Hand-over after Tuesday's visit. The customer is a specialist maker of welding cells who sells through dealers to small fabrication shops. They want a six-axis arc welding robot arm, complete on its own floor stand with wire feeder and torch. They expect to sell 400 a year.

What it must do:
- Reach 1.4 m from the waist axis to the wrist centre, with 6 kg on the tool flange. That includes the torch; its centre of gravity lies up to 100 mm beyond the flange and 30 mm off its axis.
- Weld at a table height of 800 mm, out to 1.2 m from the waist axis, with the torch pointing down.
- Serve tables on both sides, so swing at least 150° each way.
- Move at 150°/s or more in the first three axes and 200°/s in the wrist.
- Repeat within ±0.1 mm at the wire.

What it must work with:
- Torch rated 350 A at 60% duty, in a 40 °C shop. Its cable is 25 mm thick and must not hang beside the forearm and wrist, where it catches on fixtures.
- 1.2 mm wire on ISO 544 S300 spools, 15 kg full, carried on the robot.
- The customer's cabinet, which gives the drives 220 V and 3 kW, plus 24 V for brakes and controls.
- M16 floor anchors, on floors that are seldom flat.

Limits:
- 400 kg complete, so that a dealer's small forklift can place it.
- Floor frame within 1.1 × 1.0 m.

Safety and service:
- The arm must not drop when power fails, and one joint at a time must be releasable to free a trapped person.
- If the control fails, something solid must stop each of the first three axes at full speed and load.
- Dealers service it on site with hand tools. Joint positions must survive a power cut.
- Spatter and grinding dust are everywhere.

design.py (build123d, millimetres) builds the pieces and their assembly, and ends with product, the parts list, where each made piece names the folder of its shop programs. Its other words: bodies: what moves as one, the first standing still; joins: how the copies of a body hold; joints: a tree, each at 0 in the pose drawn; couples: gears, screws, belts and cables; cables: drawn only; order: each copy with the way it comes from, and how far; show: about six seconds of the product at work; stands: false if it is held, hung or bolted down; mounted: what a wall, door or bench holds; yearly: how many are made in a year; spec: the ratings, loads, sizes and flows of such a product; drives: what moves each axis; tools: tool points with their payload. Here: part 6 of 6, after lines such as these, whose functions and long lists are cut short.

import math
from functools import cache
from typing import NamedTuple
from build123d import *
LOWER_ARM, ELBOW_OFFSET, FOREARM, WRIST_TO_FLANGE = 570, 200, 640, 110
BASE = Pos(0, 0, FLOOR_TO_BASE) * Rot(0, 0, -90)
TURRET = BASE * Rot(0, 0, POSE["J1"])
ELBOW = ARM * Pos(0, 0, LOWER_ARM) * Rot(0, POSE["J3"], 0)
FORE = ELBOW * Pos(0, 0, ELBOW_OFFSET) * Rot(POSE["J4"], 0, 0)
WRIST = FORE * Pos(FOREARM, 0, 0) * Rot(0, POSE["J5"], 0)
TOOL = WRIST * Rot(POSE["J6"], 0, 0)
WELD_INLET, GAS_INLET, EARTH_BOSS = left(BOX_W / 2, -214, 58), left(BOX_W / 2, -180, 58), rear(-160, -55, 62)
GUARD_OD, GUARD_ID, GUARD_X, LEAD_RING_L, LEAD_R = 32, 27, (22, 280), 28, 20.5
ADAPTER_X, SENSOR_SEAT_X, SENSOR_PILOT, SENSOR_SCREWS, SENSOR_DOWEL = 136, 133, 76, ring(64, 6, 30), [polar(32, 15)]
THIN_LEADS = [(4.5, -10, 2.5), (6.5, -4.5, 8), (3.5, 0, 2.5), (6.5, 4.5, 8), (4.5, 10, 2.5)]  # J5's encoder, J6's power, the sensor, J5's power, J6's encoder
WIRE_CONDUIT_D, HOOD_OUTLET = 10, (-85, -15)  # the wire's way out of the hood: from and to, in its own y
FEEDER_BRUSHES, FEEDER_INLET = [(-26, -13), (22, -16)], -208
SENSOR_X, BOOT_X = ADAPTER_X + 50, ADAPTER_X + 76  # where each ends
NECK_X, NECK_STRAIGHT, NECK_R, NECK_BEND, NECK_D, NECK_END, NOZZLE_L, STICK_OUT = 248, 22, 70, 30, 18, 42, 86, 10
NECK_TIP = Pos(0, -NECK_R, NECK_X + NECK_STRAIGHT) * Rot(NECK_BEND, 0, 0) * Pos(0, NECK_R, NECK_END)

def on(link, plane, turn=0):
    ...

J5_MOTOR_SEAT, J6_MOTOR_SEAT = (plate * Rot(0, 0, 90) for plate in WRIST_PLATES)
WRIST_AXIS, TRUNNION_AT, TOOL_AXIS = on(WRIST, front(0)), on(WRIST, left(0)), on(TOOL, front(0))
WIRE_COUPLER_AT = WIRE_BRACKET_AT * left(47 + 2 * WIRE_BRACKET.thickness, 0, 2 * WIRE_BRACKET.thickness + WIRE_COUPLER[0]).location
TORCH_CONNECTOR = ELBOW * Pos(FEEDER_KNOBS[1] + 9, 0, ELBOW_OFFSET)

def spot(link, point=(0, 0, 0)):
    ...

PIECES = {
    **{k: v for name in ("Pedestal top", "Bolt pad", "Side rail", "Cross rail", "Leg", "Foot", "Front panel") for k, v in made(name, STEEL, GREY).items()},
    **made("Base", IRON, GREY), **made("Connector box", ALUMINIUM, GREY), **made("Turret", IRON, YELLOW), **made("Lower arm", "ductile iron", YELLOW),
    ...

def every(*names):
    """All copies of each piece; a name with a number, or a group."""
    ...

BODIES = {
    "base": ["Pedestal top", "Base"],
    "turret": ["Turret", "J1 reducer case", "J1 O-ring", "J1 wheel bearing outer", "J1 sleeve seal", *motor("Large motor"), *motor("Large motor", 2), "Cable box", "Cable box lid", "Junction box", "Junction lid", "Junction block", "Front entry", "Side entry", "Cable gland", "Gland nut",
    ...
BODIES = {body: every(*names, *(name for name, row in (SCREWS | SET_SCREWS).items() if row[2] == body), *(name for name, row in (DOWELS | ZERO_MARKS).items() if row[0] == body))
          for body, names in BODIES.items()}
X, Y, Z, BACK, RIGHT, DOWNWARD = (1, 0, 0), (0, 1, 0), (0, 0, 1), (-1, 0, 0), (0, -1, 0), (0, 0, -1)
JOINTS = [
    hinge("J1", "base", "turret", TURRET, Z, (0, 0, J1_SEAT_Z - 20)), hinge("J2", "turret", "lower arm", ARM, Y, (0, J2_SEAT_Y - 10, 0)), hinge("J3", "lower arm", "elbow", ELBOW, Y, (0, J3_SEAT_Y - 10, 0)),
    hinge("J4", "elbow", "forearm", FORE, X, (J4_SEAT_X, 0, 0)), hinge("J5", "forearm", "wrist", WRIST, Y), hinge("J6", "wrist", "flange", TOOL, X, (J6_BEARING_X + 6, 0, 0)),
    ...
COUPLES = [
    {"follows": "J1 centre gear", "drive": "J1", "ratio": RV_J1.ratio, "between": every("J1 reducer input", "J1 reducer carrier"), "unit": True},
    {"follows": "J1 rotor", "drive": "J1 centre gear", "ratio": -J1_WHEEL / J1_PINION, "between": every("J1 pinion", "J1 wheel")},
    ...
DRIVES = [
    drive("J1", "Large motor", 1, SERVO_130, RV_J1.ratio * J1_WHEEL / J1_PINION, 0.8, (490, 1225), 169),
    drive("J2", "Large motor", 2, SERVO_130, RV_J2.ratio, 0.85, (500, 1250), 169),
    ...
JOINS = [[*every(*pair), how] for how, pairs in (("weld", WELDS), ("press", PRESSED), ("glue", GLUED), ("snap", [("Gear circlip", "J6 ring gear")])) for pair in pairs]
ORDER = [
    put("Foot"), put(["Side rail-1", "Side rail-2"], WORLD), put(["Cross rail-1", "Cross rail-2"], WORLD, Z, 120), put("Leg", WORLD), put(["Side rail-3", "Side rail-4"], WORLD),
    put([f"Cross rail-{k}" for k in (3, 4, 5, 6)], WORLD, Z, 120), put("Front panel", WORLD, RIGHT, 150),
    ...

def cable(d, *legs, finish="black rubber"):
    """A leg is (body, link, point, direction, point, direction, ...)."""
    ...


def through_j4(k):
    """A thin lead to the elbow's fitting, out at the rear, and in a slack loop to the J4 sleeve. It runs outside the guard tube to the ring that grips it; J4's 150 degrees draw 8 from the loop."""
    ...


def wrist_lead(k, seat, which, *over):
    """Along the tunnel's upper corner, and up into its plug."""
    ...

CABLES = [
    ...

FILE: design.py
    wrist_lead(0, J5_MOTOR_SEAT, 1, (282, 6, 31), (1, 1, 0.1), (320, 35, 24), (1, 0.2, -0.1)), wrist_lead(1, J6_MOTOR_SEAT, 0, (281, 1, 22), (0.46, 1, 0.24)),
    wrist_lead(3, J5_MOTOR_SEAT, 0, (310, -24, 10), (1, -0.05, 0.3)), wrist_lead(4, J6_MOTOR_SEAT, 1, (282, -31, 0), (1, -0.4, 1)),
    cable(THIN_LEADS[2][0], *through_j4(2), ("forearm", FORE, (400, -8, -14), (1, 0.1, 0), (520, 0, 4), (1, 0.03, 0.15)), ("wrist", WRIST, (40, 0, 16), X), ("flange", TOOL, (ADAPTER_X + 10, 0, 15), X)),  # collision sensor's lead
    cable(25, ("elbow", ELBOW, (5, 0, ELBOW_OFFSET), X, (120, 0, ELBOW_OFFSET), X), ("forearm", FORE, (GUARD_X[1] - 4, 0, 0), X, (400, 0, -28), X, (520, 0, -12), (1, 0, 0.15)), ("wrist", WRIST, (40, 0, 0), X),
          ("flange", TOOL, (SENSOR_X - 9, 0, 0), X)),  # torch cable: current, gas and wire
    # The wire's insulating conduit, 1.7 m long: its ends part by 0.27 to 1.29 m, and it bends to R110 or more in every pose
    cable(WIRE_CONDUIT_D, ("turret", WIRE_COUPLER_AT, (0, 0, 10), Z, (0, 0, 30), Z), ("turret", TURRET, (-186, 486, 825), (-0.1, 1, 0.3), (-114, 681, 1047), (0.54, 0.06, 1), (14, 540, 1240), (0.3, -1, 0.34)), ("elbow", ELBOW, (FEEDER_INLET - 18, 0, ELBOW_OFFSET), X, (FEEDER_INLET, 0, ELBOW_OFFSET), X)),
    cable(1.2, ("flange", TOOL_AXIS * NECK_TIP, (0, 0, NOZZLE_L - 10), Z, (0, 0, NOZZLE_L + STICK_OUT), Z), finish="copper"),
]

product = {
    "name": "Six-axis hollow-wrist arc welding robot, 1.4 m, 6 kg, on its pedestal",
    "yearly": 400,
    "pieces": PIECES,
    "bodies": BODIES,
    "joins": JOINS,
    "joints": JOINTS,
    "couples": COUPLES,
    "drives": DRIVES,
    "tools": [{"on": "Tool flange-1", "at": spot(TOOL, (WRIST_TO_FLANGE, 0, 0)), "payload_kg": 6}],
    "cables": CABLES,
    "order": ORDER,
    "stands": False,
    "mounted": every("Foot"),  # each is levelled by a screw, shimmed, and bolted down through its anchor hole; the anchors belong to the site
    "show": [{"move": {"J1": -75, "J2": -22, "J3": -25, "J4": 42, "J5": 20, "J6": 0}, "seconds": 1.3},
             {"move": {"J1": -60, "J2": 24, "J3": -12, "J4": 72, "J5": 15, "J6": -120}, "seconds": 1.2},
             {"move": {"J1": -19, "J2": 16, "J3": 0, "J4": 42, "J5": 0, "J6": 0}, "seconds": 1.3, "steady": True},
             {"move": {"J1": 22, "J2": 24, "J3": -12, "J4": 12, "J5": 15, "J6": 120}, "seconds": 1.3, "steady": True},
             {"move": {"J1": 0, "J2": 0, "J3": 0, "J4": 0, "J5": 0, "J6": 0}, "seconds": 1.2}],
    "spec": {"grams": 350000, "volts": 220, "watts": 3000,
             "flows": [{"of": "shielding gas", "bar": 3, "in": spot(on(BASE, GAS_INLET), (0, 0, 12)), "out": spot(TORCH_CONNECTOR, (29, 0, 0)), "bore": 3}]},
}
